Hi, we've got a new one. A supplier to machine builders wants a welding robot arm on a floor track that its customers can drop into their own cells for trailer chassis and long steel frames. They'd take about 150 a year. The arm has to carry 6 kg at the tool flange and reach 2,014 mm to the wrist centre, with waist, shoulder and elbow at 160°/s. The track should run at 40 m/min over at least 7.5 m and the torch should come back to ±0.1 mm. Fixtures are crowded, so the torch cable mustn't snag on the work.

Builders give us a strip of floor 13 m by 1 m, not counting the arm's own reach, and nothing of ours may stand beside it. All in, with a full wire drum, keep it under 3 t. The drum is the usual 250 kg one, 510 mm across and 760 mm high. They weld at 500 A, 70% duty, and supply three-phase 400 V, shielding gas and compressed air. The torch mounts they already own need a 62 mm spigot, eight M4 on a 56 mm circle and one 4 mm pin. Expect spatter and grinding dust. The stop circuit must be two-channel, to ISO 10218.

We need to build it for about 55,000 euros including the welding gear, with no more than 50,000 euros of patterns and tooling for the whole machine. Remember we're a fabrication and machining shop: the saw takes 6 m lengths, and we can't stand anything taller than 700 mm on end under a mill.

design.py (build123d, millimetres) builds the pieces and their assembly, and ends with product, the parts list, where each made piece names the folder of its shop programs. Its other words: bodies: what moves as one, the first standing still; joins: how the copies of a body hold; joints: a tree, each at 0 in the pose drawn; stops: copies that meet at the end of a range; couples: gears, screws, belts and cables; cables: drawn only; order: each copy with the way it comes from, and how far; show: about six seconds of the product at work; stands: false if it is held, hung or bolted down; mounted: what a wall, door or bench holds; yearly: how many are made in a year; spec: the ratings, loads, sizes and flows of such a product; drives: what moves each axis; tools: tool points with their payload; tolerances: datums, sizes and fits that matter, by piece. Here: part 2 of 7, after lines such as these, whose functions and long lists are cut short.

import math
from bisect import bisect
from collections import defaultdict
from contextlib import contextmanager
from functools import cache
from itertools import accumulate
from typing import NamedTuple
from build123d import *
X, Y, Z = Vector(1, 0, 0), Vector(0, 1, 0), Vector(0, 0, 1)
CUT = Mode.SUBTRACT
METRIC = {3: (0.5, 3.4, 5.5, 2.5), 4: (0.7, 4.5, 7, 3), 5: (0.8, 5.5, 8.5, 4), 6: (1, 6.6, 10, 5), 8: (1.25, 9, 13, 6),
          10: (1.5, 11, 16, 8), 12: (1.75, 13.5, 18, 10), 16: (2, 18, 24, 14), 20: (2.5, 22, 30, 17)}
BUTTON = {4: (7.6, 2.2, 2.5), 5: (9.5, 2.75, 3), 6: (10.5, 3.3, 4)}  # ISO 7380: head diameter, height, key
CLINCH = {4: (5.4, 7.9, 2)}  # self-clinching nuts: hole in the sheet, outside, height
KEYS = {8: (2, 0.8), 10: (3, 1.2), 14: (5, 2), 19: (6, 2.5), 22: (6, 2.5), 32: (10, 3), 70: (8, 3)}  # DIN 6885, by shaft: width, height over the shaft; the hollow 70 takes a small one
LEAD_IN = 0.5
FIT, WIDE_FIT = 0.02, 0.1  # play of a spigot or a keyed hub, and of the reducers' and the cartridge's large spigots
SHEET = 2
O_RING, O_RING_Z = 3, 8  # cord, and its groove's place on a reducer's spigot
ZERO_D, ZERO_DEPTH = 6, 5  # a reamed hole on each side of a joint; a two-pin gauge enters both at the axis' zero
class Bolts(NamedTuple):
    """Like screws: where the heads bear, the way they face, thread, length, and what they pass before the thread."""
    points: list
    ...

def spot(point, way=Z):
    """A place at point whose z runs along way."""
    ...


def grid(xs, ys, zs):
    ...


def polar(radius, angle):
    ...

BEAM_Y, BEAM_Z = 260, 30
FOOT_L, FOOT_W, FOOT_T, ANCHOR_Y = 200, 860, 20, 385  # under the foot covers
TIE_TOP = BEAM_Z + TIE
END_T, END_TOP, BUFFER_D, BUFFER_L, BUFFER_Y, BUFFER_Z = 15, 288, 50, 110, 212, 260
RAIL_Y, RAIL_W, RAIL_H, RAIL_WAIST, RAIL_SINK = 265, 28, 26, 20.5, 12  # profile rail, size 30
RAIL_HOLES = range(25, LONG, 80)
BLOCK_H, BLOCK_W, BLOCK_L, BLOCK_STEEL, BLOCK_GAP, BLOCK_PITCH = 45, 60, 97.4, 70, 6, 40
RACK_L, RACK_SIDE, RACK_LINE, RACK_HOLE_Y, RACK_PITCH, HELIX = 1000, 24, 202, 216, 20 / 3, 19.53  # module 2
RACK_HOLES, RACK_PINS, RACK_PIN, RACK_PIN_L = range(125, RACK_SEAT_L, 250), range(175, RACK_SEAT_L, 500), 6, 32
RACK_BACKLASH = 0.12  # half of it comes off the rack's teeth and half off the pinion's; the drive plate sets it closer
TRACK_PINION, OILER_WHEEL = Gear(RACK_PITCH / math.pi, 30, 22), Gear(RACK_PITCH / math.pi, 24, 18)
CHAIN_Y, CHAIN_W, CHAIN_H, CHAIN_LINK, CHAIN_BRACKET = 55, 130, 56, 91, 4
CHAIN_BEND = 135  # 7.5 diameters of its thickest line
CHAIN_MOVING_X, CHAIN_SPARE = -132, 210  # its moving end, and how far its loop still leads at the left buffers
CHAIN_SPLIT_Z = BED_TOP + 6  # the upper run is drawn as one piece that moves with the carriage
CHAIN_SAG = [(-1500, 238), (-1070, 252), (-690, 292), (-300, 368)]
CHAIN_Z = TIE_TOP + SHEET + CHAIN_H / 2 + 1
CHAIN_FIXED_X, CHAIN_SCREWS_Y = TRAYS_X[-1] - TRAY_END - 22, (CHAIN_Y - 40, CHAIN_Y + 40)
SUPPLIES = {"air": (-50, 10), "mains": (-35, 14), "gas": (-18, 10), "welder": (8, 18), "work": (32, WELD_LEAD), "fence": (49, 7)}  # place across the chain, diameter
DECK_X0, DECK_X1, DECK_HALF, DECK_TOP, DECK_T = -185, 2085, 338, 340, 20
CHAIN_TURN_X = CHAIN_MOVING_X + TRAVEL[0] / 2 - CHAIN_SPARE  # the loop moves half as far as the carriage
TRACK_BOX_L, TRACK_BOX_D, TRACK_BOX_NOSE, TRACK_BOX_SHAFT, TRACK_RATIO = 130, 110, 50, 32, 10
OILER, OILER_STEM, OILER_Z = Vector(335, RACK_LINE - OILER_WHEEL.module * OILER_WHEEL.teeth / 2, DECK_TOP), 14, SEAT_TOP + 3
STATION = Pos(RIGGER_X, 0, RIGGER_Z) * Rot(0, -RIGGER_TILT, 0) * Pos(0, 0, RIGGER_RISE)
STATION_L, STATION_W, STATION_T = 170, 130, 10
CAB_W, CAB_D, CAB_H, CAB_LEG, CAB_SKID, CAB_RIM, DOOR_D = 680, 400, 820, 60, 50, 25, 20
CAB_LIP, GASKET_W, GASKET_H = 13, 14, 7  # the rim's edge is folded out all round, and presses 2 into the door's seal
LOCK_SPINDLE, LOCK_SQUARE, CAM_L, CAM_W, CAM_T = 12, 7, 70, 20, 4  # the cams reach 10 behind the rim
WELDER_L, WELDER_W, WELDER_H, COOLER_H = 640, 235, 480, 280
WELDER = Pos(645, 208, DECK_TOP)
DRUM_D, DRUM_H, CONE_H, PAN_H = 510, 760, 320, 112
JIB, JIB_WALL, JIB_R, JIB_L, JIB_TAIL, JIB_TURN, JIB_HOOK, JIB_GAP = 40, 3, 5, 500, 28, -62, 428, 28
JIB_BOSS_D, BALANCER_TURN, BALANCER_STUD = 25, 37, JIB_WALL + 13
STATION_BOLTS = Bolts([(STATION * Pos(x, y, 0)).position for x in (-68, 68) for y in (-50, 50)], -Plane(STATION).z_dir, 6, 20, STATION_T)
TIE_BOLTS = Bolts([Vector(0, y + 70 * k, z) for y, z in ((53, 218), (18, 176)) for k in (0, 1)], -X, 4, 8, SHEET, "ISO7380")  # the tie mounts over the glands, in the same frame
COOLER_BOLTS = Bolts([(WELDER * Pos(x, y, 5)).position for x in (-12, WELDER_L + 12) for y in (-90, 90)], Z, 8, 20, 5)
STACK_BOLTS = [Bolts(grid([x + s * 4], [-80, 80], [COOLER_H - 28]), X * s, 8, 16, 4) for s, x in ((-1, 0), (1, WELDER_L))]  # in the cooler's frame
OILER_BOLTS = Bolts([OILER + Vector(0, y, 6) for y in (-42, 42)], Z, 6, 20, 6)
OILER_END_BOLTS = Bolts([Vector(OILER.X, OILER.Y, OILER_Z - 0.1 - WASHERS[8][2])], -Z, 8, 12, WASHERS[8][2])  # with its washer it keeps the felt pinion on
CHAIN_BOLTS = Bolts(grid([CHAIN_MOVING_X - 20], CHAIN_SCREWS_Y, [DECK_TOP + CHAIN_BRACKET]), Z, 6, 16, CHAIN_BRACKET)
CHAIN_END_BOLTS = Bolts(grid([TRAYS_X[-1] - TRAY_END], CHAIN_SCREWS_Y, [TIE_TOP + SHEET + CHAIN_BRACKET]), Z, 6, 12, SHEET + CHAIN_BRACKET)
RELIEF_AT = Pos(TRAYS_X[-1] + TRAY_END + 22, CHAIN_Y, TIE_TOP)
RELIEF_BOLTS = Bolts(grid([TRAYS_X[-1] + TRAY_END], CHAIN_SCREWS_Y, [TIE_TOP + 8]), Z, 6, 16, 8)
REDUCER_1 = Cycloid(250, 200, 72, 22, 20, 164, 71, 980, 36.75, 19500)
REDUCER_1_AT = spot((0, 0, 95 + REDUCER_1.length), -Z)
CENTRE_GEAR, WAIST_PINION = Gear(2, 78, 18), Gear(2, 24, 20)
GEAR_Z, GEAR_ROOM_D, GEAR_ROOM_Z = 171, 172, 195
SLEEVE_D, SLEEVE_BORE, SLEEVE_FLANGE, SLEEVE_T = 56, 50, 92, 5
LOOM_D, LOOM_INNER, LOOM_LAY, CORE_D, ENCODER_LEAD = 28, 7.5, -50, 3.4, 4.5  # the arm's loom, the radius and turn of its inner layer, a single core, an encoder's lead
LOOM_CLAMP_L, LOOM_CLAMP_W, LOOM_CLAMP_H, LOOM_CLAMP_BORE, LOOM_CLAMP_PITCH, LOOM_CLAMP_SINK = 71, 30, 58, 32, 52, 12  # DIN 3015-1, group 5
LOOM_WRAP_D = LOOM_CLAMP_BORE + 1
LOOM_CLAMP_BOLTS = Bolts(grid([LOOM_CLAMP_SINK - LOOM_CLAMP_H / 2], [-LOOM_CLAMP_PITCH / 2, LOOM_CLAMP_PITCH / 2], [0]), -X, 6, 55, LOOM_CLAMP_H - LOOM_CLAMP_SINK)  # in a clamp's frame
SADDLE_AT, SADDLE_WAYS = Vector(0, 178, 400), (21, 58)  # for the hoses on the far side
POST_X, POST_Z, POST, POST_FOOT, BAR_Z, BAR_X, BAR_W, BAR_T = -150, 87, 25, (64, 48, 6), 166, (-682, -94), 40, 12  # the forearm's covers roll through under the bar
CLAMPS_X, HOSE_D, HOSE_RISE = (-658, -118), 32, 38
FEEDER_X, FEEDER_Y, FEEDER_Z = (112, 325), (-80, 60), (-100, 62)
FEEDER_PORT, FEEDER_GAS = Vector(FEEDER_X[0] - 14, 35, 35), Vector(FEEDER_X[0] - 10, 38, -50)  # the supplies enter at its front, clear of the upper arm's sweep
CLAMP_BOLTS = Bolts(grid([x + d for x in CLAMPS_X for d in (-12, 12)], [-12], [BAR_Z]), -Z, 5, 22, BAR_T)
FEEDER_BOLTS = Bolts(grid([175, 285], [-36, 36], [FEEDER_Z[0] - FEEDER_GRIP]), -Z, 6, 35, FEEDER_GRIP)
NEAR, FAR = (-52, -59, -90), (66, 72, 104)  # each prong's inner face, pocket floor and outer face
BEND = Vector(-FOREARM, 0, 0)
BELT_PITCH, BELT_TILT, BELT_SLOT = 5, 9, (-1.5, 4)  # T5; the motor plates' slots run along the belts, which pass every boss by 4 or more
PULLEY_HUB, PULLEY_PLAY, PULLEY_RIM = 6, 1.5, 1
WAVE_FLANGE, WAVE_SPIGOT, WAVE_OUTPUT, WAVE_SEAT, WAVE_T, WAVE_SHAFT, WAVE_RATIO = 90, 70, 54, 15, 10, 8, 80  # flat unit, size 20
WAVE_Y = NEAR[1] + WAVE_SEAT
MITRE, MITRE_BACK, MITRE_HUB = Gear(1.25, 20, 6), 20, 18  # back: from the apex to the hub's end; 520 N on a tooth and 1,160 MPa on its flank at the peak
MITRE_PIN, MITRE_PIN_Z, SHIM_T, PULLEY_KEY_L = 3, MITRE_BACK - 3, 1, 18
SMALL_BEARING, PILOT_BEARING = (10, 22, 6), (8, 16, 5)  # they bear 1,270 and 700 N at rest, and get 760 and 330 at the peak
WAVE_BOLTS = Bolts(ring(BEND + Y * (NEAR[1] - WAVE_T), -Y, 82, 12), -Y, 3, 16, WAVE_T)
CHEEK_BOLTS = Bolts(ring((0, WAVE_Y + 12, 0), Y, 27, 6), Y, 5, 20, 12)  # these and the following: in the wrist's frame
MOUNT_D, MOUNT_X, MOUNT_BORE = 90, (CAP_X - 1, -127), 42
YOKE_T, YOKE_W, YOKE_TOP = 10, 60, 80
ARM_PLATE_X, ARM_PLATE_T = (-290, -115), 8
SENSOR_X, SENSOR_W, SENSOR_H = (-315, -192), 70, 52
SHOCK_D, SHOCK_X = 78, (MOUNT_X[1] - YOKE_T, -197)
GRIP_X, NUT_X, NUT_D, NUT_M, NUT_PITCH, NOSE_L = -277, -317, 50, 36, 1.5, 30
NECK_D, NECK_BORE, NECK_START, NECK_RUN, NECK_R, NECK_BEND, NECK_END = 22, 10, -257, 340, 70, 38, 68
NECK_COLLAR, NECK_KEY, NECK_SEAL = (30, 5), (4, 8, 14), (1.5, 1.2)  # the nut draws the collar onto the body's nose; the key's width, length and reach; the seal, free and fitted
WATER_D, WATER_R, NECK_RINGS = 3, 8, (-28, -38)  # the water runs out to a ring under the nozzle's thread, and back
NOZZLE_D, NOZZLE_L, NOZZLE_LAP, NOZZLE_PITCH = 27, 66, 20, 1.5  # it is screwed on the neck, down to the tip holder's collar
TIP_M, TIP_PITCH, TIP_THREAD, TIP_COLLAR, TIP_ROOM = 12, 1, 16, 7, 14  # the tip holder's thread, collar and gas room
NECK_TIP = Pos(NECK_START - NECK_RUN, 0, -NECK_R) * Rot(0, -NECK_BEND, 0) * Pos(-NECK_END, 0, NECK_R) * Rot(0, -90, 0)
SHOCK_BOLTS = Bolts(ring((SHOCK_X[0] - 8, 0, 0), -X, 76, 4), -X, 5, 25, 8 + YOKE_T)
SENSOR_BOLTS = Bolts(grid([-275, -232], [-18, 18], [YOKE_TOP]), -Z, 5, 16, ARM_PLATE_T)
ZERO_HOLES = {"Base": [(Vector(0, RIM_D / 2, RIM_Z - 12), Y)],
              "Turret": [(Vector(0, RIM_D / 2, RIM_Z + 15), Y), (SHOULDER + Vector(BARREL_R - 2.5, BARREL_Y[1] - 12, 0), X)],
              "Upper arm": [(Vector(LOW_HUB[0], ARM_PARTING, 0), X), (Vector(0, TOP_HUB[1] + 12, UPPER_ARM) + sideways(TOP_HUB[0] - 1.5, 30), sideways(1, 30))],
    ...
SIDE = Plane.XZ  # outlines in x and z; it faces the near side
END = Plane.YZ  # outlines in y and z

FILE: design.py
# ---------------------------------------------------------------- features, used inside BuildPart

def outline(points):
    """A face through corners (u, v) or (u, v, radius)."""
    ends, edges = [], []
    for a, b, c in zip(points[-1:] + points[:-1], points, points[1:] + points[:1]):
        p, r = Vector(*b[:2]), b[2] if len(b) > 2 else 0
        u, v = (Vector(*a[:2]) - p).normalized(), (Vector(*c[:2]) - p).normalized()
        half = math.radians(u.get_angle(v)) / 2
        r = r if half < math.pi / 2 - 1e-4 else 0
        ends.append((p + u * (r / math.tan(half)), p + (u + v).normalized() * (r / math.sin(half) - r) if r else None, p + v * (r / math.tan(half))))
    for (start, middle, end), (following, _, _) in zip(ends, ends[1:] + ends[:1]):
        if middle:
            edges.append(Edge.make_three_point_arc(start, middle, end))
        if (following - end).length > 1e-6:
            edges.append(Edge.make_line(end, following))
    return Face(Wire(edges))


def inset(points, by):
    """The corners moved to the left of their run, which is inward if they run anticlockwise."""
    moved = []
    for a, b, c in zip(points[-1:] + points[:-1], points, points[1:] + points[:1]):
        u, v = (Vector(*b[:2]) - Vector(*a[:2])).normalized(), (Vector(*c[:2]) - Vector(*b[:2])).normalized()
        p = Vector(*b[:2]) + Z.cross(u + v) * (by / (1 + u.dot(v)))
        moved.append((p.X, p.Y, max(b[2] - by * math.copysign(1, u.cross(v).Z), 1)) if len(b) > 2 else (p.X, p.Y))
    return moved


def oblong(u0, u1, v0, v1, r=0):
    return [(u, v, r) if r else (u, v) for u, v in ((u0, v0), (u1, v0), (u1, v1), (u0, v1))]


def bent(points, t=SHEET):
    """Section of bent sheet: the points are the corners of one face, the metal lies to their left, inside radius t."""
    run = [Vector(*p) for p in points]
    ways = [(b - a).normalized() for a, b in zip(run, run[1:])]
    one, other = [], []
    for k, p in enumerate(run):
        u, v = ways[max(k - 1, 0)], ways[min(k, len(ways) - 1)]
        q, turn = p + Z.cross(u + v) * (t / (1 + u.dot(v))), u.cross(v).Z
        one.append((p.X, p.Y, 2 * t if turn > 0 else t) if turn else (p.X, p.Y))
        other.append((q.X, q.Y, t if turn > 0 else 2 * t) if turn else (q.X, q.Y))
    return one + other[::-1]


def prism(points, plane, start, end, mode=Mode.ADD):
    """An outline on a plane, extruded between two heights over it."""
    extrude(plane.offset(start) * outline(points), amount=end - start, dir=plane.z_dir, mode=mode)


def drafted(points, plane, below, above, draft=1.5):
    """An outline on the parting plane that narrows both ways."""
    slope = math.tan(math.radians(draft))
    return Solid.make_loft([plane.offset(h) * outline(inset(points, abs(h) * slope)).outer_wire() for h in sorted({below, 0, above})], ruled=True)


def revolved(points, at=Location()):
    """Corners (radius, z) turned about the z of a place."""
    return Solid.revolve(Plane.XZ * outline(points), 360, Axis.Z).moved(at)


def block(x0, x1, y0, y1, z0, z1, mode=Mode.ADD):
    with Locations(((x0 + x1) / 2, (y0 + y1) / 2, (z0 + z1) / 2)):
        Box(abs(x1 - x0), abs(y1 - y0), abs(z1 - z0), mode=mode)


def rods(points, way, d, length, mode=Mode.ADD):
    """Round bosses from each point along way."""
    with Locations(*[spot(p, way) for p in points]):
        Cylinder(d / 2, length, align=(Align.CENTER, Align.CENTER, Align.MIN), mode=mode)


def holes(points, way, d, depth):
    """Holes into a face that looks along way."""
    rods(points, -way, d, depth, CUT)


def seat(point, way, d, depth, clear=0):
    """A bored seat with its lead-in, in a face that looks along way; clear: how far it is cut above that face."""
    r = d / 2
    mouth = [(r + LEAD_IN, clear), (0, clear)] if clear else [(0, 0)]
    add(revolved([(0, -depth), (r, -depth), (r, -LEAD_IN), (r + LEAD_IN, 0), *mouth], spot(point, way)), mode=CUT)


def taps(points, way, m, depth, blind=True):
    """Threads at the major diameter; under a blind one the tap drill runs two pitches on."""
    holes(points, way, m, depth)
    if blind:
        holes(points, way, m - METRIC[m][0], depth + 2 * METRIC[m][0])


def within(bolts, at):
    """The screws as a piece that stands at that place sees them."""
    back = at.inverse()
    return bolts._replace(points=[(back * Pos(p)).position for p in bolts.points], way=(back * Pos(bolts.way)).position - back.position)


def pass_holes(bolts, at=Location(), sink=0):
    """Clearance holes; sink: the depth of the counterbores."""
    b = within(bolts, at)
    holes(b.points, b.way, METRIC[b.m][1], b.grip)
    if sink:
        rods(b.points, b.way, math.ceil(METRIC[b.m][2] + 0.5), sink, CUT)


def thread_depth(bolts):
    return bolts.length - bolts.grip + math.ceil(2 * METRIC[bolts.m][0])


def tapped_holes(bolts, at=Location(), through=0):
    """The threads that the screws run into; through: the thickness of a wall that they pass right through."""
    b = within(bolts, at)
    taps([p - b.way * b.grip for p in b.points], b.way, b.m, through or thread_depth(b), blind=not through)


def clinch_holes(bolts, at=Location()):
    """Holes for self-clinching nuts, in the sheet that the screws run into."""
    b = within(bolts, at)
    holes([p - b.way * b.grip for p in b.points], b.way, CLINCH[b.m][0], SHEET)


def zero_holes(piece, at=Location()):
    """The piece's holes for the mastering gauge."""
    for mouth, way in ZERO_HOLES[piece]:
        hole = within(Bolts([mouth + way * 2], way, 0, 0, 0), at)
        holes(hole.points, hole.way, ZERO_D, ZERO_DEPTH + 2)


def threads(bolts, at=Location(), through=0):
    """The same threads, as a bought unit lists them."""
    b = within(bolts, at)
    return [{"male": False, "d": b.m, "pitch": METRIC[b.m][0], "from": p - b.way * b.grip, "to": p - b.way * (b.grip + (through or thread_depth(b)))} for p in b.points]


def box_tube(w, h, wall, r, plane, start, end):
    prism(oblong(-w / 2, w / 2, -h / 2, h / 2, r), plane, start, end)
    prism(oblong(wall - w / 2, w / 2 - wall, wall - h / 2, h / 2 - wall, r - wall), plane, start, end, CUT)


def stepped(outside, inside=(), start=0):
    """Corners (radius, z) of a turned piece from steps (diameter, up to z) or (diameter, up to z, diameter there), with its edges broken."""
    def run(steps):
        return [p for (d, z, *to), z0 in zip(steps, [start] + [s[1] for s in steps]) for p in ((d / 2, z0), ((to[0] if to else d) / 2, z))]
    corners = run(outside) + run(inside or [(0, outside[-1][1])])[::-1]
    corners = [p for p, q in zip(corners, corners[-1:] + corners) if p != q]
    broken = []
    for a, b, c in zip(corners[-1:] + corners[:-1], corners, corners[1:] + corners[:1]):
        p, u, v = Vector(*b), Vector(*b) - Vector(*a), Vector(*c) - Vector(*b)
        size = min(LEAD_IN, u.length / 3, v.length / 3)
        if b[0] and size > 0.2 and u.normalized().cross(v.normalized()).Z > 0.9:
            broken += [tuple(p - u.normalized() * size)[:2], tuple(p + v.normalized() * size)[:2]]
        else:
            broken.append(b)
    return broken


def toothed(gear, backlash=None):
    """The face of a 20 degree involute gear, with a tooth on x."""
    m, n = gear.module, gear.teeth
    backlash = 0.08 * m if backlash is None else backlash
    pitch, pressure = m * n / 2, math.radians(20)
    base, root, tip = pitch * math.cos(pressure), pitch - 1.25 * m, pitch + m

    def half(r):
        a = math.acos(min(base / r, 1))
        return math.degrees((math.pi * m / 2 - backlash) / (2 * pitch) + math.tan(pressure) - pressure - math.tan(a) + a)

    low = max(base, root + 0.3 * m)
    foot = half(low) + math.degrees(0.22 * m / root)
    edges = []
    for k in range(n):
        at = lambda r, a: Vector(*polar(r, 360 * k / n + a))
        flank = lambda s: [at(r, s * half(r)) for r in (low, (low + tip) / 2, tip)]
        knee = lambda s: [at(root + 0.3 * m, s * half(low)), at(root, s * foot)]
        edges += [Edge.make_three_point_arc(*flank(s)) for s in (-1, 1)]
        lines = [(flank(-1)[2], flank(1)[2]), (at(root, foot), at(root, 360 / n - foot)), knee(-1), knee(1), (knee(-1)[0], flank(-1)[0]), (knee(1)[0], flank(1)[0])]
        edges += [Edge.make_line(a, b) for a, b in lines if (a - b).length > 1e-6]
    return Face(Wire(edges))


def mesh(angle, gear, pinion):
    """How far a pinion that stands at that angle from its gear is turned, to mesh."""
    return angle + 180 - 180 / pinion.teeth + angle % (360 / gear.teeth) * gear.teeth / pinion.teeth


def cut_teeth(gear, start):
    blank = Face(Wire.make_circle(gear.module * (gear.teeth / 2 + 2)), [toothed(gear).outer_wire()])
    extrude(Plane.XY.offset(start) * blank, amount=gear.width, dir=Z, mode=CUT)


def sunk_key(d, middle, length, height, play=0):
    """A round-ended key, or its seat, on the x side of a shaft along z: its outline and plane, its floor and top."""
    w, over = KEYS[d]
    return oblong(-w / 2 - play, w / 2 + play, middle - length / 2 - play, middle + length / 2 + play, w / 2 + play - 1e-3), END, d / 2 + over - height, d / 2 + over


def key(d, z0, z1, mode=Mode.ADD):
    """The key on a shaft, or its way in a hub; it lies on x."""
    w, over = KEYS[d]
    play = 0 if mode == Mode.ADD else FIT / 2
    block(0, d / 2 + over + (0.3 if play else 0), -w / 2 - play, w / 2 + play, z0, z1, mode)


# ---------------------------------------------------------------- bought parts

def make_screw(kind, m, length):
    with BuildPart() as screw:
        if kind == "ISO4026":
            rods([(0, 0, 0)], -Z, m, length)
            top, socket = 0, m / 2
        elif kind == "ISO7380":
            d, top, socket = BUTTON[m]
            add(revolved([(0, -length), (m / 2, -length), (m / 2, 0), (d / 2, 0), (d / 2, top / 5), (d / 2 - top / 2, top * 0.75), (socket * 0.65, top), (0, top)]))
        else:
            top, d, socket = m, *METRIC[m][2:]
            add(revolved([(0, -length), (m / 2, -length), (m / 2, 0), (d / 2, 0), (d / 2, top * 0.9), (d / 2 - top / 10, top), (0, top)]))
        prism([polar(socket / math.sqrt(3), 60 * k) for k in range(6)], Plane.XY, top - min(m / 2, top * 0.55 or m), top, CUT)
    return screw.part


def hexagon(flats, start, end, plane=Plane.XY):
    prism([polar(flats / math.sqrt(3), 60 * k) for k in range(6)], plane, start, end)


def make_nut(m, flats, height, collar=0):
    with BuildPart() as nut:
        hexagon(flats, 0, height)
        rods([(0, 0, 0)], Z, flats - 2, height + collar)
        rods([(0, 0, 0)], Z, m, height + collar, CUT)
    return nut.part


def make_clinch_nut(m):
    hole, outside, height = CLINCH[m]
    with BuildPart() as nut:
        rods([(0, 0, 0)], Z, outside, height)
        rods([(0, 0, 0)], -Z, hole, 0.9)
        holes([(0, 0, height)], Z, m, height + 1)
    return nut.part


def make_round(outside, inside=(), start=0):
    """Any plain turned shape."""
    with BuildPart() as piece:
        add(revolved(stepped(outside, inside, start)))
    return piece.part


def make_bearing_ring(size, inner):
    """One ring of a rolling bearing that stands on z = 0; the inner one carries the balls or rollers as a ridge."""
    bore, outside, width = size
    wall, mid, gap = (outside - bore) / 2, (outside + bore) / 4, 0.05
    lip, ridge = mid + wall * (-0.16 if inner else 0.16), mid + wall * 0.3 + (0 if inner else gap)
    half = width * 0.24 + (0 if inner else gap)
    back, edge = (bore / 2, min(0.6, wall / 12)) if inner else (outside / 2, -min(0.6, wall / 12))
    with BuildPart() as piece:
        add(revolved([(back, abs(edge)), (back + edge, 0), (lip, 0), (lip, width / 2 - half), (ridge, width / 2 - half), (ridge, width / 2 + half), (lip, width / 2 + half), (lip, width),
                      (back + edge, width), (back, width - abs(edge))]))
    return piece.part


def make_lip_seal(size):
    shaft, outside, width = size
    r, big = shaft / 2, outside / 2
    with BuildPart() as seal:
        add(revolved([(big, 0), (big, width), (r + 1, width), (r, width / 3), (r + 1.5, width / 4), (r + 2.2, width - 1.5), (big - 1.2, width - 1.5), (big - 1.2, 0)]))
    return seal.part


def octagon(flats):
    return [polar(flats / 2 / math.cos(math.pi / 8), 22.5 + 45 * k) for k in range(8)]


def servo_socket(servo, encoder=False):
    """Where the power or the encoder lead leaves the motor, on its x side."""
    back = servo.stator + servo.brake
    return Vector(servo.frame * (0.5 if encoder else 0.62), 0, -back - servo.encoder / 2 if encoder else servo.frame * 0.14 - servo.stator)


def make_servo_stator(servo):
    """The motor's face is z = 0, and its shaft points along z."""
    half, corner = servo.frame / 2, servo.frame * 0.07
    with BuildPart() as stator:
        prism(oblong(-half, half, -half, half, corner * 2), Plane.XY, -servo.plate, 0)
        prism(octagon(servo.frame - 2), Plane.XY, -servo.stator, -servo.plate)
        rods([(0, 0, 0)], Z, servo.spigot - FIT, 3)
        rods([servo_socket(servo)], -X, servo.frame * 0.22, servo.frame * 0.15)
        pass_holes(motor_bolts(servo, Location(), 0))
        holes([(0, 0, -servo.plate - 4)], Z, servo.frame * 0.5 + 0.6, servo.stator - servo.plate - 12)
        holes([(0, 0, 3)], Z, servo.shaft + 0.06, servo.stator + 3)
    return stator.part


def make_servo_rotor(servo):
    with BuildPart() as rotor:
        rods([(0, 0, servo.nose)], -Z, servo.shaft - FIT, servo.nose + servo.stator + servo.brake + servo.encoder / 2)
        rods([(0, 0, -servo.plate - 4.1)], -Z, servo.frame * 0.5, servo.stator - servo.plate - 12.2)
        key(servo.shaft, 12, servo.nose - 1)
    return rotor.part


def make_servo_brake(servo):
    with BuildPart() as brake:
        prism(octagon(servo.frame - 4), Plane.XY, -servo.brake, 0)
        holes([(0, 0, 0)], Z, servo.shaft + 0.1, servo.brake)
    return brake.part


def make_servo_encoder(servo):
    r = servo.frame * 0.38
    with BuildPart() as encoder:
        add(revolved([(0, 0), (0, -servo.encoder), (r, -servo.encoder, r / 6), (r, 0)]))
        rods([(servo.frame / 2, 0, -servo.encoder / 2)], -X, min(servo.encoder - 6, servo.frame * 0.2), servo.frame * 0.15)
        holes([(0, 0, 0)], Z, servo.shaft + 0.1, servo.encoder / 2 + 1)
    return encoder.part


def make_cycloid_case(unit, bolts, at):
    """The pin ring with the outer races of the main bearings."""
    with BuildPart() as case:
        add(revolved(stepped([(unit.body - WIDE_FIT, unit.seat), (unit.flange, unit.seat + unit.thick), (unit.body, unit.length - 6)],
                             [(unit.output + 0.1, 12), (unit.output + 14.1, unit.length - 18), (unit.output + 0.1, unit.length - 6)])))
        add(revolved(oblong(unit.body / 2 - O_RING + 0.5, unit.body, O_RING_Z - 2, O_RING_Z + 2)), mode=CUT)
        pass_holes(bolts, at)
    return case.part


def make_o_ring(bore):
    with BuildPart() as seal:
        Torus((bore + O_RING) / 2, O_RING / 2)
    return seal.part


def make_cycloid_carrier(unit, bolts, at):
    """The output with its cranks and lobed discs, as one."""
    with BuildPart() as carrier:
        add(revolved(stepped([(unit.output - FIT, 12.05), (unit.output + 14, unit.length - 18.05), (unit.output - WIDE_FIT, unit.length)], [(unit.bore, 12), (unit.bore + 8, 20), (unit.bore, unit.length)], 1)))
        tapped_holes(bolts, at)
    return carrier.part


def make_cycloid_input(unit, servo, gap):
    """The input gear, keyed on the motor's shaft; gap: from the motor's face to the reducer."""
    with BuildPart() as gear:
        add(revolved(stepped([(unit.bore - 2, unit.length - 16)], [(servo.shaft, servo.nose - gap + 1), (6.6, unit.length - 16)], 6 - gap)))
        key(servo.shaft, 6 - gap, servo.nose - gap + 1, CUT)
        holes([(0, unit.bore / 2, 11 - gap)], Y, 5, unit.bore / 2)
    return gear.part


def make_centre_gear():
    top = REDUCER_1_AT.position.Z - GEAR_Z
    with BuildPart() as gear:
        extrude(Plane.XY.offset(top) * toothed(CENTRE_GEAR), amount=CENTRE_GEAR.width, dir=-Z)
        rods([(0, 0, top)], Z, REDUCER_1.bore + 8, 0.9 - top)
        rods([(0, 0, top)], Z, REDUCER_1.bore - 0.1, 44)
        rods([(0, 0, 12.05)], Z, REDUCER_1.bore + 7.9, 7.9)  # its bearing in the carrier
        holes([(0, 0, 50)], Z, SLEEVE_D + 4, 100)
    return gear.part


def make_gearbox_case(d, length, spigot, nose, shaft, servo, bolts, at, motor, flange=0):
    """Planetary gearbox: its mounting face is z = 0, its output points along z, and the motor is screwed to its back."""
    half = servo.frame / 2
    with BuildPart() as case:
        rods([(0, 0, 0)], -Z, d, length)
        rods([(0, 0, 0)], Z, spigot - FIT, nose)
        prism(oblong(-half, half, -half, half, half * 0.28), Plane.XY, -length, half / 2.5 - length)
        if flange:
            prism(oblong(-flange / 2, flange / 2, -flange / 2, flange / 2, 10), Plane.XY, -18, 0)
        tapped_holes(bolts, at, through=18 * bool(flange))
        holes([(0, 0, nose)], Z, shaft + 0.06, nose + 4)
        holes([(0, 0, -3)], Z, d * 0.55 + 0.4, length - servo.nose - 3)
        holes([(0, 0, -length)], -Z, servo.spigot, 3.5)
        holes([(0, 0, -length)], -Z, servo.shaft + 9.7, servo.nose + 1)
        tapped_holes(motor, at, through=half / 2.5)
    return case.part


def make_gearbox_output(d, length, shaft, reach, servo):
    """The planet carrier with its shaft."""
    with BuildPart() as output:
        rods([(0, 0, -3.1)], -Z, d * 0.55, length - servo.nose - 3.9)
        rods([(0, 0, -3.1)], Z, shaft - FIT, reach + 3.1)
        key(shaft, max(reach - 30, 8), reach - 1)
    return output.part


def make_gearbox_sun(servo):
    """The sun gear's keyed hub, on the motor's shaft; z = 0 is the motor's face."""
    with BuildPart() as sun:
        add(revolved(stepped([(servo.shaft + 9.6, servo.nose + 0.7)], [(servo.shaft, servo.nose + 0.7)], 3.6)))
        key(servo.shaft, 0, servo.nose + 1, CUT)
    return sun.part


WAVE_AT = spot(BEND + Y * WAVE_Y, -Y)


def make_wave_housing():
    with BuildPart() as housing:
        add(revolved(stepped([(WAVE_SPIGOT - FIT, WAVE_SEAT), (WAVE_FLANGE, WAVE_SEAT + WAVE_T)], [(WAVE_OUTPUT + 0.1, 9), (WAVE_OUTPUT + 6.1, 14), (WAVE_OUTPUT + 0.1, 20), (WAVE_SHAFT + 0.06, WAVE_SEAT + WAVE_T)], 6)))
        pass_holes(WAVE_BOLTS, WAVE_AT)
    return housing.part


def make_wave_output():
    with BuildPart() as output:
        add(revolved(stepped([(WAVE_OUTPUT - FIT, 9.05), (WAVE_OUTPUT + 6, 13.95), (WAVE_OUTPUT - FIT, 19.5)], [(14, 12.5), (44, 19.5)])))
        tapped_holes(CHEEK_BOLTS, Pos(-BEND) * WAVE_AT)
    return output.part


def make_wave_generator():
    end = WAVE_Y - NEAR[2] - 1
    with BuildPart() as generator:
        add(revolved(stepped([(43.6, 19.9), (WAVE_SHAFT - FIT, end)], start=13)))
        key(WAVE_SHAFT, end - 1 - PULLEY_KEY_L, end - 1)
    return generator.part


def pitch_radius(teeth):
    return teeth * BELT_PITCH / (2 * math.pi)


def make_pulley(teeth, bore, belt):
    """Keyed T5 pulley; its hub's end is z = 0, and the set screw lies on y."""
    r, start = pitch_radius(teeth) - 0.42, PULLEY_HUB + PULLEY_RIM
    end = start + belt + PULLEY_PLAY
    groove = [p for k in range(teeth) for side, depth in ((-1.5, 0), (-0.85, 1.4), (0.85, 1.4), (1.5, 0)) for p in [polar(r - depth, 360 * k / teeth + math.degrees(side / r))]]
    with BuildPart() as pulley:
        rods([(0, 0, 0)], Z, bore + 10, PULLEY_HUB)
        rods([(0, 0, PULLEY_HUB), (0, 0, end)], Z, 2 * r + 4.5, PULLEY_RIM)
        prism(groove, Plane.XY, start, end)
        rods([(0, 0, 0)], Z, bore, 30, CUT)
        key(bore, 0, 30, CUT)
        rods([(0, 0, PULLEY_HUB / 2)], Y, 3, bore + 5, CUT)
    return pulley.part


def belt_span(belt):
    """Centre distance at which the belt fits the two pulleys."""
    r1, r2, span = pitch_radius(belt.driven), pitch_radius(belt.driver), belt.teeth * BELT_PITCH / 2
    for _ in range(5):
        a = math.asin((r1 - r2) / span)
        span = (belt.teeth * BELT_PITCH - r1 * (math.pi + 2 * a) - r2 * (math.pi - 2 * a)) / (2 * math.cos(a))
    return span


def make_belt(size):
    """The large pulley turns about z, the small one further along x."""
    teeth, r1, r2, span = size.teeth, pitch_radius(size.driven), pitch_radius(size.driver), belt_span(size)
    a = math.asin((r1 - r2) / span)
    run = span * math.cos(a)

    def along(s, h):
        side = 1 if s < teeth * BELT_PITCH / 2 else -1
        s = s if side > 0 else teeth * BELT_PITCH - s
        wrap = r1 * (math.pi / 2 + a)
        turn = min(s, wrap) / r1 + max(s - wrap - run, 0) / r2
        part = min(max(s - wrap, 0) / run, 1)
        r = r1 + (r2 - r1) * part + h
        return span * part - r * math.cos(turn), side * r * math.sin(turn)

    inside = [along((k + 0.5) * BELT_PITCH + u, h) for k in range(teeth) for u, h in ((-1.3, -0.38), (-0.85, -1.6), (0.85, -1.6), (1.3, -0.38))]
    with BuildPart() as belt:
        extrude(teardrop((0, 0), r1 + 0.62, (span, 0), r2 + 0.62), amount=size.width / 2, both=True)
        prism(inside, Plane.XY, -size.width, size.width, CUT)
    return belt.part


def make_mitre_gear():
    """Its apex is the origin and its hub lies along z; the cross pin lies on y."""
    m, n, r = MITRE.module, MITRE.teeth, MITRE.module * MITRE.teeth / 2
    flank = [(-1.25, 0.92), (0, 0.74), (0.9, 0.33)]  # height over the pitch cone, half a tooth's width
    heel = [Vector(*polar(r + h * m * 0.707, 360 * k / n + math.degrees(s * w * m / r)), r - h * m * 0.707) for k in range(n) for s in (-1, 1) for h, w in flank[::-s]]
    toe = 1 - MITRE.width / (r * math.sqrt(2))
    with BuildPart() as gear:
        for k in range(0, len(heel), 6):
            add(Solid.make_loft([Wire.make_polygon([Vector(p.X, p.Y, p.Z) * f for p in flat(heel[k:k + 6])]) for f in (toe, 1)], ruled=True))
        root = r - 1.15 * m * 0.707, r + 1.15 * m * 0.707
        bore, hub = SMALL_BEARING[0] / 2, MITRE_HUB / 2
        add(revolved([(bore, root[1] * toe), (root[0] * toe, root[1] * toe), root, (hub, root[1] + 0.6), (hub, MITRE_BACK), (bore, MITRE_BACK)]))
        rods([(0, -10, MITRE_PIN_Z)], Y, MITRE_PIN, 20, CUT)
    return gear.part


def flat(points):
    """The points laid on the plane through the first, the last and the one between."""
    normal = (points[-1] - points[0]).cross((points[2] + points[3]) / 2 - points[0]).normalized()
    return [p - normal * (p - points[0]).dot(normal) for p in points]


def rail_section(play=0):
    w, n, h = RAIL_W / 2 + play, RAIL_WAIST / 2 + play, RAIL_H
    side = [(w, -play), (w, h * 0.45), (n, h * 0.58), (n, h * 0.68), (w, h * 0.8), (w, h + play)]
    return side + [(-u, v) for u, v in side[::-1]]


def make_rail(length):
    with BuildPart() as rail:
        prism(rail_section(), END, 0, length)
        for d, depth in ((9, RAIL_H), (14, RAIL_SINK)):
            holes(grid(up_to(length, RAIL_HOLES), [0], [RAIL_H]), Z, d, depth)
    return rail.part


BLOCK_THREADS = Bolts(grid([-BLOCK_PITCH / 2, BLOCK_PITCH / 2], [-BLOCK_PITCH / 2, BLOCK_PITCH / 2], [BLOCK_H]), Z, 8, 8, 0)


def make_guide_block():
    with BuildPart() as guide:
        block(-BLOCK_STEEL / 2, BLOCK_STEEL / 2, -BLOCK_W / 2, BLOCK_W / 2, BLOCK_GAP, BLOCK_H)
        block(-BLOCK_L / 2, BLOCK_L / 2, 1 - BLOCK_W / 2, BLOCK_W / 2 - 1, BLOCK_GAP, BLOCK_H - 2)
        prism(rail_section(0.08), END, -BLOCK_L, BLOCK_L, CUT)
        tapped_holes(BLOCK_THREADS)
    return guide.part


def make_rack():
    """Its pitch line is the x axis, its teeth point to -y, and it stands on z = 0."""
    lean, flank, back = RACK_SIDE * math.tan(math.radians(HELIX)), math.tan(math.radians(20)) / math.cos(math.radians(HELIX)), RACK_SIDE - 2
    count = round(RACK_L / RACK_PITCH)
    edge = [(k * RACK_PITCH + s * ((RACK_PITCH - RACK_BACKLASH) / 4 + y * flank), y) for k in range(-2, count + 3) for s, y in ((-1, 2.5), (-1, -2), (1, -2), (1, 2.5))]
    with BuildPart() as rack:
        extrude(outline([*edge, (edge[-1][0], back), (edge[0][0], back)]), amount=math.hypot(lean, RACK_SIDE), dir=Vector(lean, 0, RACK_SIDE).normalized())
        block(0, RACK_L, -5, RACK_SIDE, 0, RACK_SIDE, Mode.INTERSECT)
        for places, d, depth in ((RACK_HOLES, 6.6, RACK_SIDE), (RACK_HOLES, 11, 7), (RACK_PINS, RACK_PIN, RACK_SIDE)):
            holes(grid(up_to(RACK_L, places), [RACK_HOLE_Y - RACK_LINE], [RACK_SIDE]), Z, d, depth)
    return rack.part


def helical(gear, backlash):
    """Teeth for the rack; they stand on z = 0, with one on x."""
    r = gear.module * gear.teeth / 2
    twist = math.degrees(gear.width * math.tan(math.radians(HELIX)) / r)
    return Solid.extrude_linear_with_rotation(toothed(gear, backlash) & Face(Wire.make_circle(r + 2)), (0, 0, 0), Z * gear.width, -twist)


def make_track_pinion():
    """It is keyed, and the set screw lies on y."""
    with BuildPart() as pinion:
        add(helical(TRACK_PINION, RACK_BACKLASH / 2))
        add(revolved(stepped([(54, TRACK_PINION.width + 22)], start=TRACK_PINION.width)))
        rods([(0, 0, 0)], Z, TRACK_BOX_SHAFT, 60, CUT)
        key(TRACK_BOX_SHAFT, 0, 60, CUT)
        rods([(0, 0, TRACK_PINION.width + 13)], Y, 8, 30, CUT)
    return pinion.part

def make_oiler():
    """Cartridge pump over the deck; its hollow stem is the felt pinion's axle."""
    wheel = OILER_Z - DECK_TOP
    with BuildPart() as oiler:
        add(revolved(stepped([(OILER_STEM, wheel + OILER_WHEEL.width + 0.1), (20, 0), (64, 40), (56, 110), (30, 118)], start=wheel - 0.1)))
        prism(oblong(-16, 16, -52, 52, 8), Plane.XY, 0, OILER_BOLTS.grip)
        pass_holes(OILER_BOLTS, Pos(OILER))
        tapped_holes(OILER_END_BOLTS, Pos(OILER))
    return oiler.part


def make_oiler_wheel():
    """Its felt teeth fill the rack's gaps, and wipe both flanks."""
    with BuildPart() as wheel:
        add(helical(OILER_WHEEL, -RACK_BACKLASH / 2))
        rods([(0, 0, 0)], Z, OILER_STEM + 0.1, OILER_WHEEL.width, CUT)
    return wheel.part


def make_anchor():
    """Levelling pad with its hollow M20 screw, and the resin anchor's stud and nut."""
    with BuildPart() as anchor:
        add(revolved(stepped([(80, BEAM_Z - FOOT_T - 2), (20, BEAM_Z + 24), (12, BEAM_Z + 60)])))
        hexagon(17, BEAM_Z + 24, BEAM_Z + 35)
    return anchor.part


def make_buffer():
    return make_round([(10, 0), (BUFFER_D, BUFFER_L, BUFFER_D - 8)], start=-END_T + 1)


def chain_path():
    """The joints of the energy chain, from its fixed end to its moving end."""
    low, top = CHAIN_Z, DECK_TOP + CHAIN_H / 2
    turn = [(CHAIN_TURN_X - CHAIN_BEND * math.sin(k * math.pi / 5), low + CHAIN_BEND * (1 - math.cos(k * math.pi / 5))) for k in range(6)]
    upper = Edge.make_spline([Vector(*p) for p in (turn[-1], *CHAIN_SAG)], tangents=[X, X])
    count = round(upper.length / CHAIN_LINK)
    links = round((CHAIN_FIXED_X - CHAIN_TURN_X) / CHAIN_LINK)
    lower = [(CHAIN_FIXED_X + (CHAIN_TURN_X - CHAIN_FIXED_X) * k / links, low) for k in range(links)]
    return lower + turn + [(p.X, max(p.Y, low + CHAIN_H + 1)) for k in range(1, count + 1) for p in [upper @ (k / count)]] + [(CHAIN_MOVING_X - 45, top)]


def make_energy_chain(upper):
    path = chain_path()
    sides = []
    for by in (CHAIN_H / 2, -CHAIN_H / 2):
        edge = inset(path, by)[1:-1]
        notch = inset(path, by * 0.72)[1:-1]
        run = [(path[0][0], path[0][1] - by)]
        for p, q, a, c in zip(edge, notch, path, path[2:]):
            way = (Vector(*c) - Vector(*a)).normalized() * 4
            run += [(p[0] - way.X, p[1] - way.Y), q, (p[0] + way.X, p[1] + way.Y)]
        sides.append(run + [(path[-1][0], path[-1][1] + by)])
    room = [[(path[0][0] + 1, path[0][1] - by), *inset(path, by)[1:-1], (path[-1][0] + 1, path[-1][1] + by)] for by in (CHAIN_H * 0.31, -CHAIN_H * 0.31)]
    with BuildPart() as chain:
        prism(sides[0] + sides[1][::-1], SIDE, -CHAIN_W / 2, CHAIN_W / 2)
        prism(room[0] + room[1][::-1], SIDE, 8 - CHAIN_W / 2, CHAIN_W / 2 - 8, CUT)
        block(path[-1][0] - 5, CHAIN_MOVING_X, -CHAIN_W / 2, CHAIN_W / 2, DECK_TOP, DECK_TOP + CHAIN_BRACKET)
        block(CHAIN_FIXED_X - 5, CHAIN_FIXED_X + 40, -CHAIN_W / 2, CHAIN_W / 2, TIE_TOP + SHEET, TIE_TOP + SHEET + CHAIN_BRACKET)
        for bolts in (CHAIN_BOLTS, CHAIN_END_BOLTS):
            pass_holes(bolts, Pos(0, CHAIN_Y, 0))
        split(bisect_by=Plane.XY.offset(CHAIN_SPLIT_Z + 0.1 * upper), keep=Keep.TOP if upper else Keep.BOTTOM)
    return chain.part


def make_strain_relief():
    """It grips the supplies where they enter the chain; its two halves are drawn as one."""
    with BuildPart() as clamp:
        block(-32, 12, 3 - CHAIN_W / 2, CHAIN_W / 2 - 3, 0, RELIEF_BOLTS.grip)
        block(-12, 12, 3 - CHAIN_W / 2, CHAIN_W / 2 - 3, 0, CHAIN_Z - TIE_TOP + 16)
        for y, d in SUPPLIES.values():
            holes([(12, y, CHAIN_Z - TIE_TOP)], X, d, 24)
        pass_holes(RELIEF_BOLTS, RELIEF_AT)
    return clamp.part


def make_grommet():
    """The sheet's outer face is z = 0."""
    return make_round([(GROMMET + 6, -SHEET), (GROMMET, 0), (GROMMET + 6, 2)], [(GROMMET - 8, 2)], -SHEET - 2)


def make_bush(hole):
    """It is slit, to go over a harness, and is 0.6 larger than its hole."""
    return make_round([(hole + 0.6, 0), (hole + 8, 3)], [(hole - 10, 3)], -13)


def make_welder(height, cooler):
    """The power source and the cooler under it share a case; the front looks along -x."""
    half = WELDER_W / 2
    with BuildPart() as case:
        top = [(WELDER_L, height, 12), (0, height, 8)] if cooler else [(WELDER_L, height, 25), (45, height, 25), (0, height - 190, 60)]
        prism([(0, 0), (WELDER_L, 0), *top], SIDE, -half, half)
        for k in range(7):  # louvres
            block(-1, 4, 30 - half, half - 30, 40 + 24 * k, 52 + 24 * k, CUT)
        if cooler:
            for x in (-24, WELDER_L):
                block(x, x + 24, -half, half, 0, COOLER_BOLTS.grip)
            pass_holes(COOLER_BOLTS, WELDER)
            for bolts in STACK_BOLTS:
                tapped_holes(bolts)
        else:
            for bolts in STACK_BOLTS:  # lugs that reach down over the cooler
                for p in bolts.points:
                    block(p.X, p.X - bolts.way.X * bolts.grip, p.Y - 15, p.Y + 15, -45, 30)
                pass_holes(bolts, Pos(0, 0, COOLER_H))
            for y in (-half, half - 24):  # carrying handles
                prism([(70, height - 1), (95, height - 1), (105, height + 22), (215, height + 22), (225, height - 1), (250, height - 1), (232, height + 42, 14), (88, height + 42, 14)], SIDE, y, y + 24)
            rods([(0, y, height - 235) for y in (-55, 55)], -X, 36, 14)
    return case.part


WELDER_PANEL = Plane((22.5, 0, COOLER_H + WELDER_H - 95), x_dir=-Y, z_dir=(-190, 0, 45)).location


def make_welder_panel():
    with BuildPart() as panel:
        prism(oblong(-92, 92, -72, 70, 8), Plane.XY, 0, 4)
        rods([(-45, -30, 4), (45, -30, 4)], Z, 28, 16)
        block(-70, 70, 20, 55, 3, 4, CUT)
    return panel.part


def make_wire_drum():
    r = DRUM_D / 2
    with BuildPart() as drum:
        add(revolved([(0, 0), (r, 0), (r, 14), (r - 3, 18), (r - 3, DRUM_H - 22), (r, DRUM_H - 18), (r, DRUM_H), (r - 8, DRUM_H), (r - 8, DRUM_H - 120), (170, DRUM_H - 120), (170, 12), (0, 12)]))
    return drum.part


def make_drum_cone():
    r = DRUM_D / 2
    with BuildPart() as cone:
        add(revolved([(r, -16), (r + 3, -16), (r + 3, 16), (35, CONE_H, 20), (12, CONE_H), (12, CONE_H + 70), (5, CONE_H + 70), (5, CONE_H - 3), (33, CONE_H - 3, 17), (r - 4, 18), (r - 4, 0), (r, 0)]))
        for k in range(6):  # ribs
            prism([(r + 1, 15), (r + 6, 22), (52, CONE_H - 10), (47, CONE_H - 17)], SIDE.rotated((0, 0, 60 * k)), -6, 6)
    return cone.part


BALANCER_Z, BALANCER_OUTLET = -150, Vector(-48, 0, -235)


def make_balancer():
    """Spring balancer; it hangs by an M10 stud whose shoulder is the origin."""
    with BuildPart() as unit:
        add(revolved(stepped([(16, -40), (8, -12), (20, 0), (10, BALANCER_STUD)], start=-85)))
        rods([(0, -4, -26)], Y, 34, 8)
        add(revolved([(0, -40), (36, -40, 8), (42, -30), (72, -26, 14), (72, 26, 14), (42, 30), (36, 40, 8), (0, 40)], spot((0, 0, BALANCER_Z), Y)))
        rods([(x, -20, BALANCER_Z + z) for x, z in (polar(72, a) for a in (35, 145, 215, 305))], Y, 20, 40)
        rods([BALANCER_OUTLET], Z, 22, 50)
    return unit.part


BOTTLE_AT, BOTTLE_D, BOTTLE_H = Vector(-15, -102, 62), 76, 84
REAMER_BOLTS = Bolts(grid([-112], [-38], [75, 260]), -X, 6, 45, 32)


def make_cleaner_case():
    """The torch cleaning station stands on z = 0; its reamer looks along -x."""
    with BuildPart() as case:
        block(-STATION_L / 2, STATION_L / 2, -STATION_W / 2, STATION_W / 2, 0, 14)
        prism(oblong(-80, 75, -58, 58, 6), Plane.XY, 14, 335)
        prism([(-80, 30), (-262, 98), (-200, -22), (-112, -70), (-88, -55), (-88, 14), (-80, 14)], SIDE, -62, 62)  # tray for the wire ends
        prism([(-90, 44), (-258, 104), (-196, -16), (-112, -62), (-92, -50)], SIDE, -58, 58, CUT)
        block(-60, 30, -144, -58, BOTTLE_AT.Z - 4, BOTTLE_AT.Z + 22)  # holder for the bottle
        rods([BOTTLE_AT], Z, BOTTLE_D + 0.5, 22, CUT)
        rods(grid([-66, 61], [-58], [130, 220]) + [Vector(61, -58, 320)], -Y, 8, 2)  # the side cover's screws
        tapped_holes(REAMER_BOLTS)
        tapped_holes(STATION_BOLTS, STATION * Pos(0, 0, STATION_T))
    return case.part


def make_cleaner_reamer():
    """Air motor on its slide, nozzle clamp and wire cutter."""
    with BuildPart() as reamer:
        block(-112, -80, -60, -15, 50, 285)
        block(-100, -80, -15, 50, 120, 300)
        add(revolved(stepped([(22, 95), (38, 135), (46, 255), (16, 290)], start=60), Pos(-140, 10, 0)))
        block(-140, -100, -8, 28, 170, 230)
        block(-178, -80, -25, 45, 290, 335)
        rods([(-150, 45, 312)], Y, 40, 45)
        rods([(-140, 10, 335)], -Z, 28, 30, CUT)
        block(-85, 5, -82, -58, 235, 305)
        pass_holes(REAMER_BOLTS)
    return reamer.part


def make_cleaner_bottle():
    return make_round([(BOTTLE_D, BOTTLE_H)], [(0, 2), (BOTTLE_D - 4, BOTTLE_H - 18), (BOTTLE_D - 14, BOTTLE_H)])


def make_bottle_lid():
    return make_round([(BOTTLE_D + 5, 8), (BOTTLE_D + 5, 22, 40), (26, 40), (7, 92)], [(BOTTLE_D, 0), (0, 92)], -12)


def make_eye_bolt():
    """DIN 580 M12; the ring stands in the plane of x and z."""
    with BuildPart() as eye:
        add(revolved([(0, -20.5), (6, -20.5), (6, 0), (15, 0), (15, 3), (8, 10), (0, 10)]))
        with Locations(spot((0, 0, 26), Y)):
            Torus(21, 6)
    return eye.part


def make_feeder():
    """Four-roll wire feeder, in the forearm's frame but for its centre."""
    (x0, x1), (y0, y1), (z0, z1) = FEEDER_X, FEEDER_Y, FEEDER_Z
    with BuildPart() as feeder:
        block(x0, x1, y0, y1, z0, z1)
        fillet(feeder.edges(), 12)
        prism(oblong(x0 + 45, x1 - 40, z0 + 50, z1 - 48, 6), SIDE, -y0 - 3, -y0, CUT)
        rods([((x0 + x1) / 2, y0 + 3, z0 + 52)], -Y, 26, 14)
        rods([(x0, 0, 0)], -X, 58, 42)
        rods([(x1, 0, -8)], X, 20, 62)
        rods([FEEDER_PORT], X, 38, 26)
        rods([FEEDER_GAS], X, 14, 12)
        rods(grid([x0 + 22, x1 - 22], [y0], [z0 + 22, z1 - 22]), -Y, 9, 2)  # the lid's screws
        tapped_holes(FEEDER_BOLTS)
    return feeder.part


def make_hose_clamp():
    """It stands on z = 0, and the hose runs along x."""
    with BuildPart() as clamp:
        block(-18, 18, -20, 20, 0, HOSE_RISE - 12)
        rods([(-18, 0, HOSE_RISE)], X, HOSE_D + 22, 36)
        block(-12, 12, -6, 6, HOSE_RISE, HOSE_RISE + 38)
        rods([(0, -9, HOSE_RISE + 32)], Y, 8.5, 18)  # its screw and nut
        rods([(-18, 0, HOSE_RISE)], X, HOSE_D + 1, 36, CUT)
        tapped_holes(CLAMP_THREADS)
    return clamp.part


CLAMP_THREADS = within(CLAMP_BOLTS._replace(points=CLAMP_BOLTS.points[:2]), Pos(CLAMPS_X[0], 0, BAR_Z + BAR_T))
SENSOR_AT = Pos(SENSOR_X[1], 0, YOKE_TOP + ARM_PLATE_T)


def make_seam_sensor():
    length = SENSOR_X[0] - SENSOR_X[1]
    with BuildPart() as sensor:
        prism([(0, 0), (0, SENSOR_H, 5), (length + 16, SENSOR_H, 6), (length, SENSOR_H - 24, 4), (length, 0)], SIDE, -SENSOR_W / 2, SENSOR_W / 2)
        holes([(length, y, 14) for y in (-18, 18)], -X, 18, 2)
        rods([(0, y, 24) for y in (-15, 15)], X, 14, 18)
        tapped_holes(SENSOR_BOLTS, SENSOR_AT)
    return sensor.part


SHOCK_AT, GRIP_AT = (spot((x, 0, 0), -X) for x in SHOCK_X)


def make_shock_sensor():
    length = SHOCK_X[0] - SHOCK_X[1]
    with BuildPart() as shock:
        add(revolved(stepped([(MOUNT_D - 2, SHOCK_BOLTS.grip - YOKE_T), (64, 16), (SHOCK_D, length - 14), (SHOCK_D - 4, length)], [(38, length)])))
        pass_holes(SHOCK_BOLTS, SHOCK_AT)
        rods(within(SHOCK_BOLTS, SHOCK_AT).points, Z, 10, length, CUT)
    return shock.part


def make_torch_body():
    """The neck plugs into its nose, which has the keyway; gas and wire come down the middle, and the water on each side."""
    length, socket = SHOCK_X[1] - GRIP_X, SHOCK_X[1] - NECK_START - NECK_SEAL[1]
    width, long, reach = NECK_KEY
    with BuildPart() as grip:
        add(revolved(stepped([(62, 24, 54), (50, length), (NUT_M, length + NOSE_L)], [(NECK_BORE, socket), (NECK_D + FIT, length + NOSE_L)])))
        rods(grid([-WATER_R, WATER_R], [0], [0]), Z, WATER_D, socket, CUT)
        block(-width / 2, width / 2, 0, reach + 0.5, length + NOSE_L - long - 1, length + NOSE_L, CUT)
    return grip.part


def make_neck_seal():
    with BuildPart() as seal:
        add(revolved(oblong(NECK_BORE / 2, NECK_D / 2 - 0.2, 0, NECK_SEAL[0])))
        rods(grid([-WATER_R, WATER_R], [0], [0]), Z, WATER_D, NECK_SEAL[0], CUT)
    return seal.part


def make_torch_neck():
    """It starts at the origin, runs along -x and bends down; core, insulation and jacket are drawn as one."""
    nose, tip = GRIP_X - NOSE_L - NECK_START, Pos(-NECK_START, 0, 0) * NECK_TIP
    width, long, reach = NECK_KEY
    with BuildPart() as neck:
        with BuildLine(SIDE) as path:
            run = Line((0, 0), (-NECK_RUN, 0))
            bend = JernArc(run @ 1, run % 1, NECK_R, NECK_BEND)
            PolarLine(bend @ 1, NECK_END - 4, direction=bend % 1)
        with BuildSketch(END):
            Circle(NECK_D / 2)
            Circle(NECK_BORE / 2, mode=CUT)
            with Locations((-WATER_R, 0), (WATER_R, 0)):
                Circle(WATER_D / 2, mode=CUT)
        sweep(path=path.line)
        add(revolved(oblong(NECK_BORE / 2, NECK_D / 2, -4, 0), tip))
        add(revolved(oblong(WATER_R - 1, WATER_R + 1.7, -NOZZLE_LAP, -4), tip), mode=CUT)
        holes([tip.position], Plane(tip).z_dir, TIP_M, TIP_THREAD + 2)
        for z in NECK_RINGS:
            add(revolved(oblong(NECK_D / 2 - 0.5, NECK_D / 2 + 1.5, z, z + 4), tip))
        add(revolved(oblong(NECK_D / 2 - 0.5, NECK_COLLAR[0] / 2, nose - NECK_COLLAR[1], nose), spot((0, 0, 0), X)))
        block(nose, nose + long, FIT / 2 - width / 2, width / 2 - FIT / 2, -reach, 0.5 - NECK_D / 2)
    return neck.part


def make_neck_nut():
    """It is captive behind the neck's collar."""
    length, lip = GRIP_X - 1 - NUT_X, NOSE_L - 1 + NECK_COLLAR[1]
    with BuildPart() as nut:
        add(revolved(stepped([(NUT_D, length)], [(NUT_M, NOSE_L), (NECK_COLLAR[0] + 1, lip), (NECK_D + 1, length)])))
        rods([(*polar(NUT_D / 2 + 2, 45 * k), 0) for k in range(8)], Z, 7, length, CUT)
    return nut.part


def make_contact_tip():
    """Tip with its holder, which takes the current from the neck's core; its collar insulates the nozzle, and z = 0 is the neck's end."""
    end = NOZZLE_L - NOZZLE_LAP - 2
    with BuildPart() as tip:
        add(revolved(stepped([(TIP_M, 0), (20, TIP_COLLAR), (15, TIP_ROOM + 3), (12, 24), (8, end, 6)], [(8, TIP_ROOM), (1.4, end)], -TIP_THREAD)))
        for k in range(3):  # gas holes
            way = Vector(*polar(1, 60 * k))
            holes([way * 10 + Z * (TIP_COLLAR + TIP_ROOM) / 2], way, 2.5, 20)
    return tip.part


def make_panel_part(hole, head, height, depth, cap=0, bore=0):
    """Lamp, button, lock, gland or socket: the panel's front is z = 0, and its threaded neck goes through."""
    top = [(cap * 0.5, height + 10), (cap, height + 24, cap * 0.8)] if cap else []
    return make_round([(hole - 3, -NECK), (hole, 0), (head, height), *top], [(bore, height)] if bore else (), -NECK - depth)


NECK, PANEL_NUT, PANEL_PLAY = 10, 5, 0.4  # length of that thread, height of its nut, play in the panel


def make_earth_stud():
    """It is welded on z = 0."""
    return make_round([(16, 1.5), (14, 4), (10, 9), (6, 14)])


def make_lock_housing():
    return make_round([(19, -NECK), (22, 0), (28, 5)], [(LOCK_SPINDLE + 0.1, -1), (LOCK_SPINDLE + 3.1, 2), (LOCK_SPINDLE + 0.1, 5)], -DOOR_D - SHEET + 0.1)


CAM_Z = -DOOR_D - SHEET  # the back of the cabinet's rim, as a lock sees it
CAM_BOLTS = Bolts([Vector(0, 0, CAM_Z - CAM_T)], -Z, 5, 10, CAM_T, "ISO7380")


def make_lock_insert():
    with BuildPart() as insert:
        add(revolved(stepped([(LOCK_SPINDLE, -0.95), (LOCK_SPINDLE + 3, 1.95), (LOCK_SPINDLE, 5)], start=CAM_Z)))
        block(-LOCK_SQUARE / 2, LOCK_SQUARE / 2, -LOCK_SQUARE / 2, LOCK_SQUARE / 2, CAM_Z, CAM_Z - CAM_T + 0.3)
        block(-4, 4, -1, 1, 2.5, 5, CUT)
        taps(CAM_BOLTS.points, -Z, CAM_BOLTS.m, CAM_BOLTS.length + 2)
    return insert.part


def make_lock_cam():
    """Its edges are ramped, to draw the door against its seal."""
    half, square = CAM_W / 2, (LOCK_SQUARE + 0.1) / 2
    with BuildPart() as cam:
        prism([(-half, CAM_Z - CAM_T), (half, CAM_Z - CAM_T), (half, CAM_Z - 1.5), (half - 4, CAM_Z), (4 - half, CAM_Z), (-half, CAM_Z - 1.5)], END, -CAM_L, half)
        block(-square, square, -square, square, CAM_Z, CAM_Z - CAM_T, CUT)
    return cam.part


def make_door_gasket():
    """It lies on the inside of the door, in the cabinet's frame, and is drawn as it is before the rim's lip squeezes it."""
    margin = CAB_RIM - (SHEET + GASKET_W) / 2
    edge = oblong(margin, CAB_W - margin, margin, CAB_H - margin, 8)
    with BuildPart() as gasket:
        for corners, mode in ((edge, Mode.ADD), (inset(edge, GASKET_W), CUT)):
            prism(corners, SIDE, DOOR_D - SHEET - GASKET_H, DOOR_D - SHEET, mode)
    return gasket.part


def make_tie_mount():
    with BuildPart() as mount:
        prism(oblong(-7, 7, -7, 18, 2), Plane.XY, 0, 8)
        block(-7, 7, 8, 14, 3, 5.5, CUT)
        taps([(0, 0, 0)], -Z, TIE_BOLTS.m, 8, blind=False)
    return mount.part


def make_jib_plug():
    """Its fins are left out."""
    half = JIB / 2
    with BuildPart() as plug:
        prism(oblong(-half, half, -half, half, JIB_R), Plane.XY, 0, 3)
        prism(inset(oblong(-half, half, -half, half, JIB_R), JIB_WALL), Plane.XY, -10, 0)
    return plug.part


def make_isolator():
    with BuildPart() as switch:
        prism(oblong(-40, 40, -40, 40, 6), Plane.XY, 0, 8)
        rods([(0, 0, 8)], Z, 56, 14)
        block(-8, 8, -27, 27, 22, 36)
        rods([(0, 0, 0)], -Z, 22, NECK)
        rods([(0, 0, -NECK)], -Z, 21, 50)
    return switch.part


ISOLATOR_BACK = NECK + 68


def make_isolator_block():
    """The switch's contacts, which clip on its stem."""
    with BuildPart() as contacts:
        prism(oblong(-38, 38, -45, 45, 4), Plane.XY, -ISOLATOR_BACK, -NECK)
        rods([(0, 0, -NECK)], -Z, 21, 51, CUT)
    return contacts.part


def make_saddle():
    """Its foot is z = 0; the dress hose and the feeder's supplies run along y."""
    top = SADDLE_WAYS[1] + 22
    with BuildPart() as saddle:
        prism([(-46, 0), (46, 0), (46, 6), (24, 6), (24, top, 14), (-24, top, 14), (-24, 6), (-46, 6)], SIDE, -12, 12)
        holes(grid([0], [-12], SADDLE_WAYS), -Y, HOSE_D + 1, 24)
        holes([(x, 0, 6) for x in (-38, 38)], Z, 5.5, 6)
    return saddle.part


def make_loom_clamp():
    """One of two like halves, which close on x = 0."""
    with BuildPart() as half:
        block(-LOOM_CLAMP_H / 2, 0, -LOOM_CLAMP_L / 2, LOOM_CLAMP_L / 2, -LOOM_CLAMP_W / 2, LOOM_CLAMP_W / 2)
        for way in (Z, -Z):
            seat(way * (LOOM_CLAMP_W / 2), way, LOOM_CLAMP_BORE, LOOM_CLAMP_W / 2)
        pass_holes(LOOM_CLAMP_BOLTS, sink=LOOM_CLAMP_SINK)
    return half.part


def make_loom_wrap():
    """Rubber tape round the loom, at its size before the clamp squeezes it."""
    return make_round([(LOOM_WRAP_D, LOOM_CLAMP_W / 2)], [(LOOM_D, LOOM_CLAMP_W / 2)], -LOOM_CLAMP_W / 2)
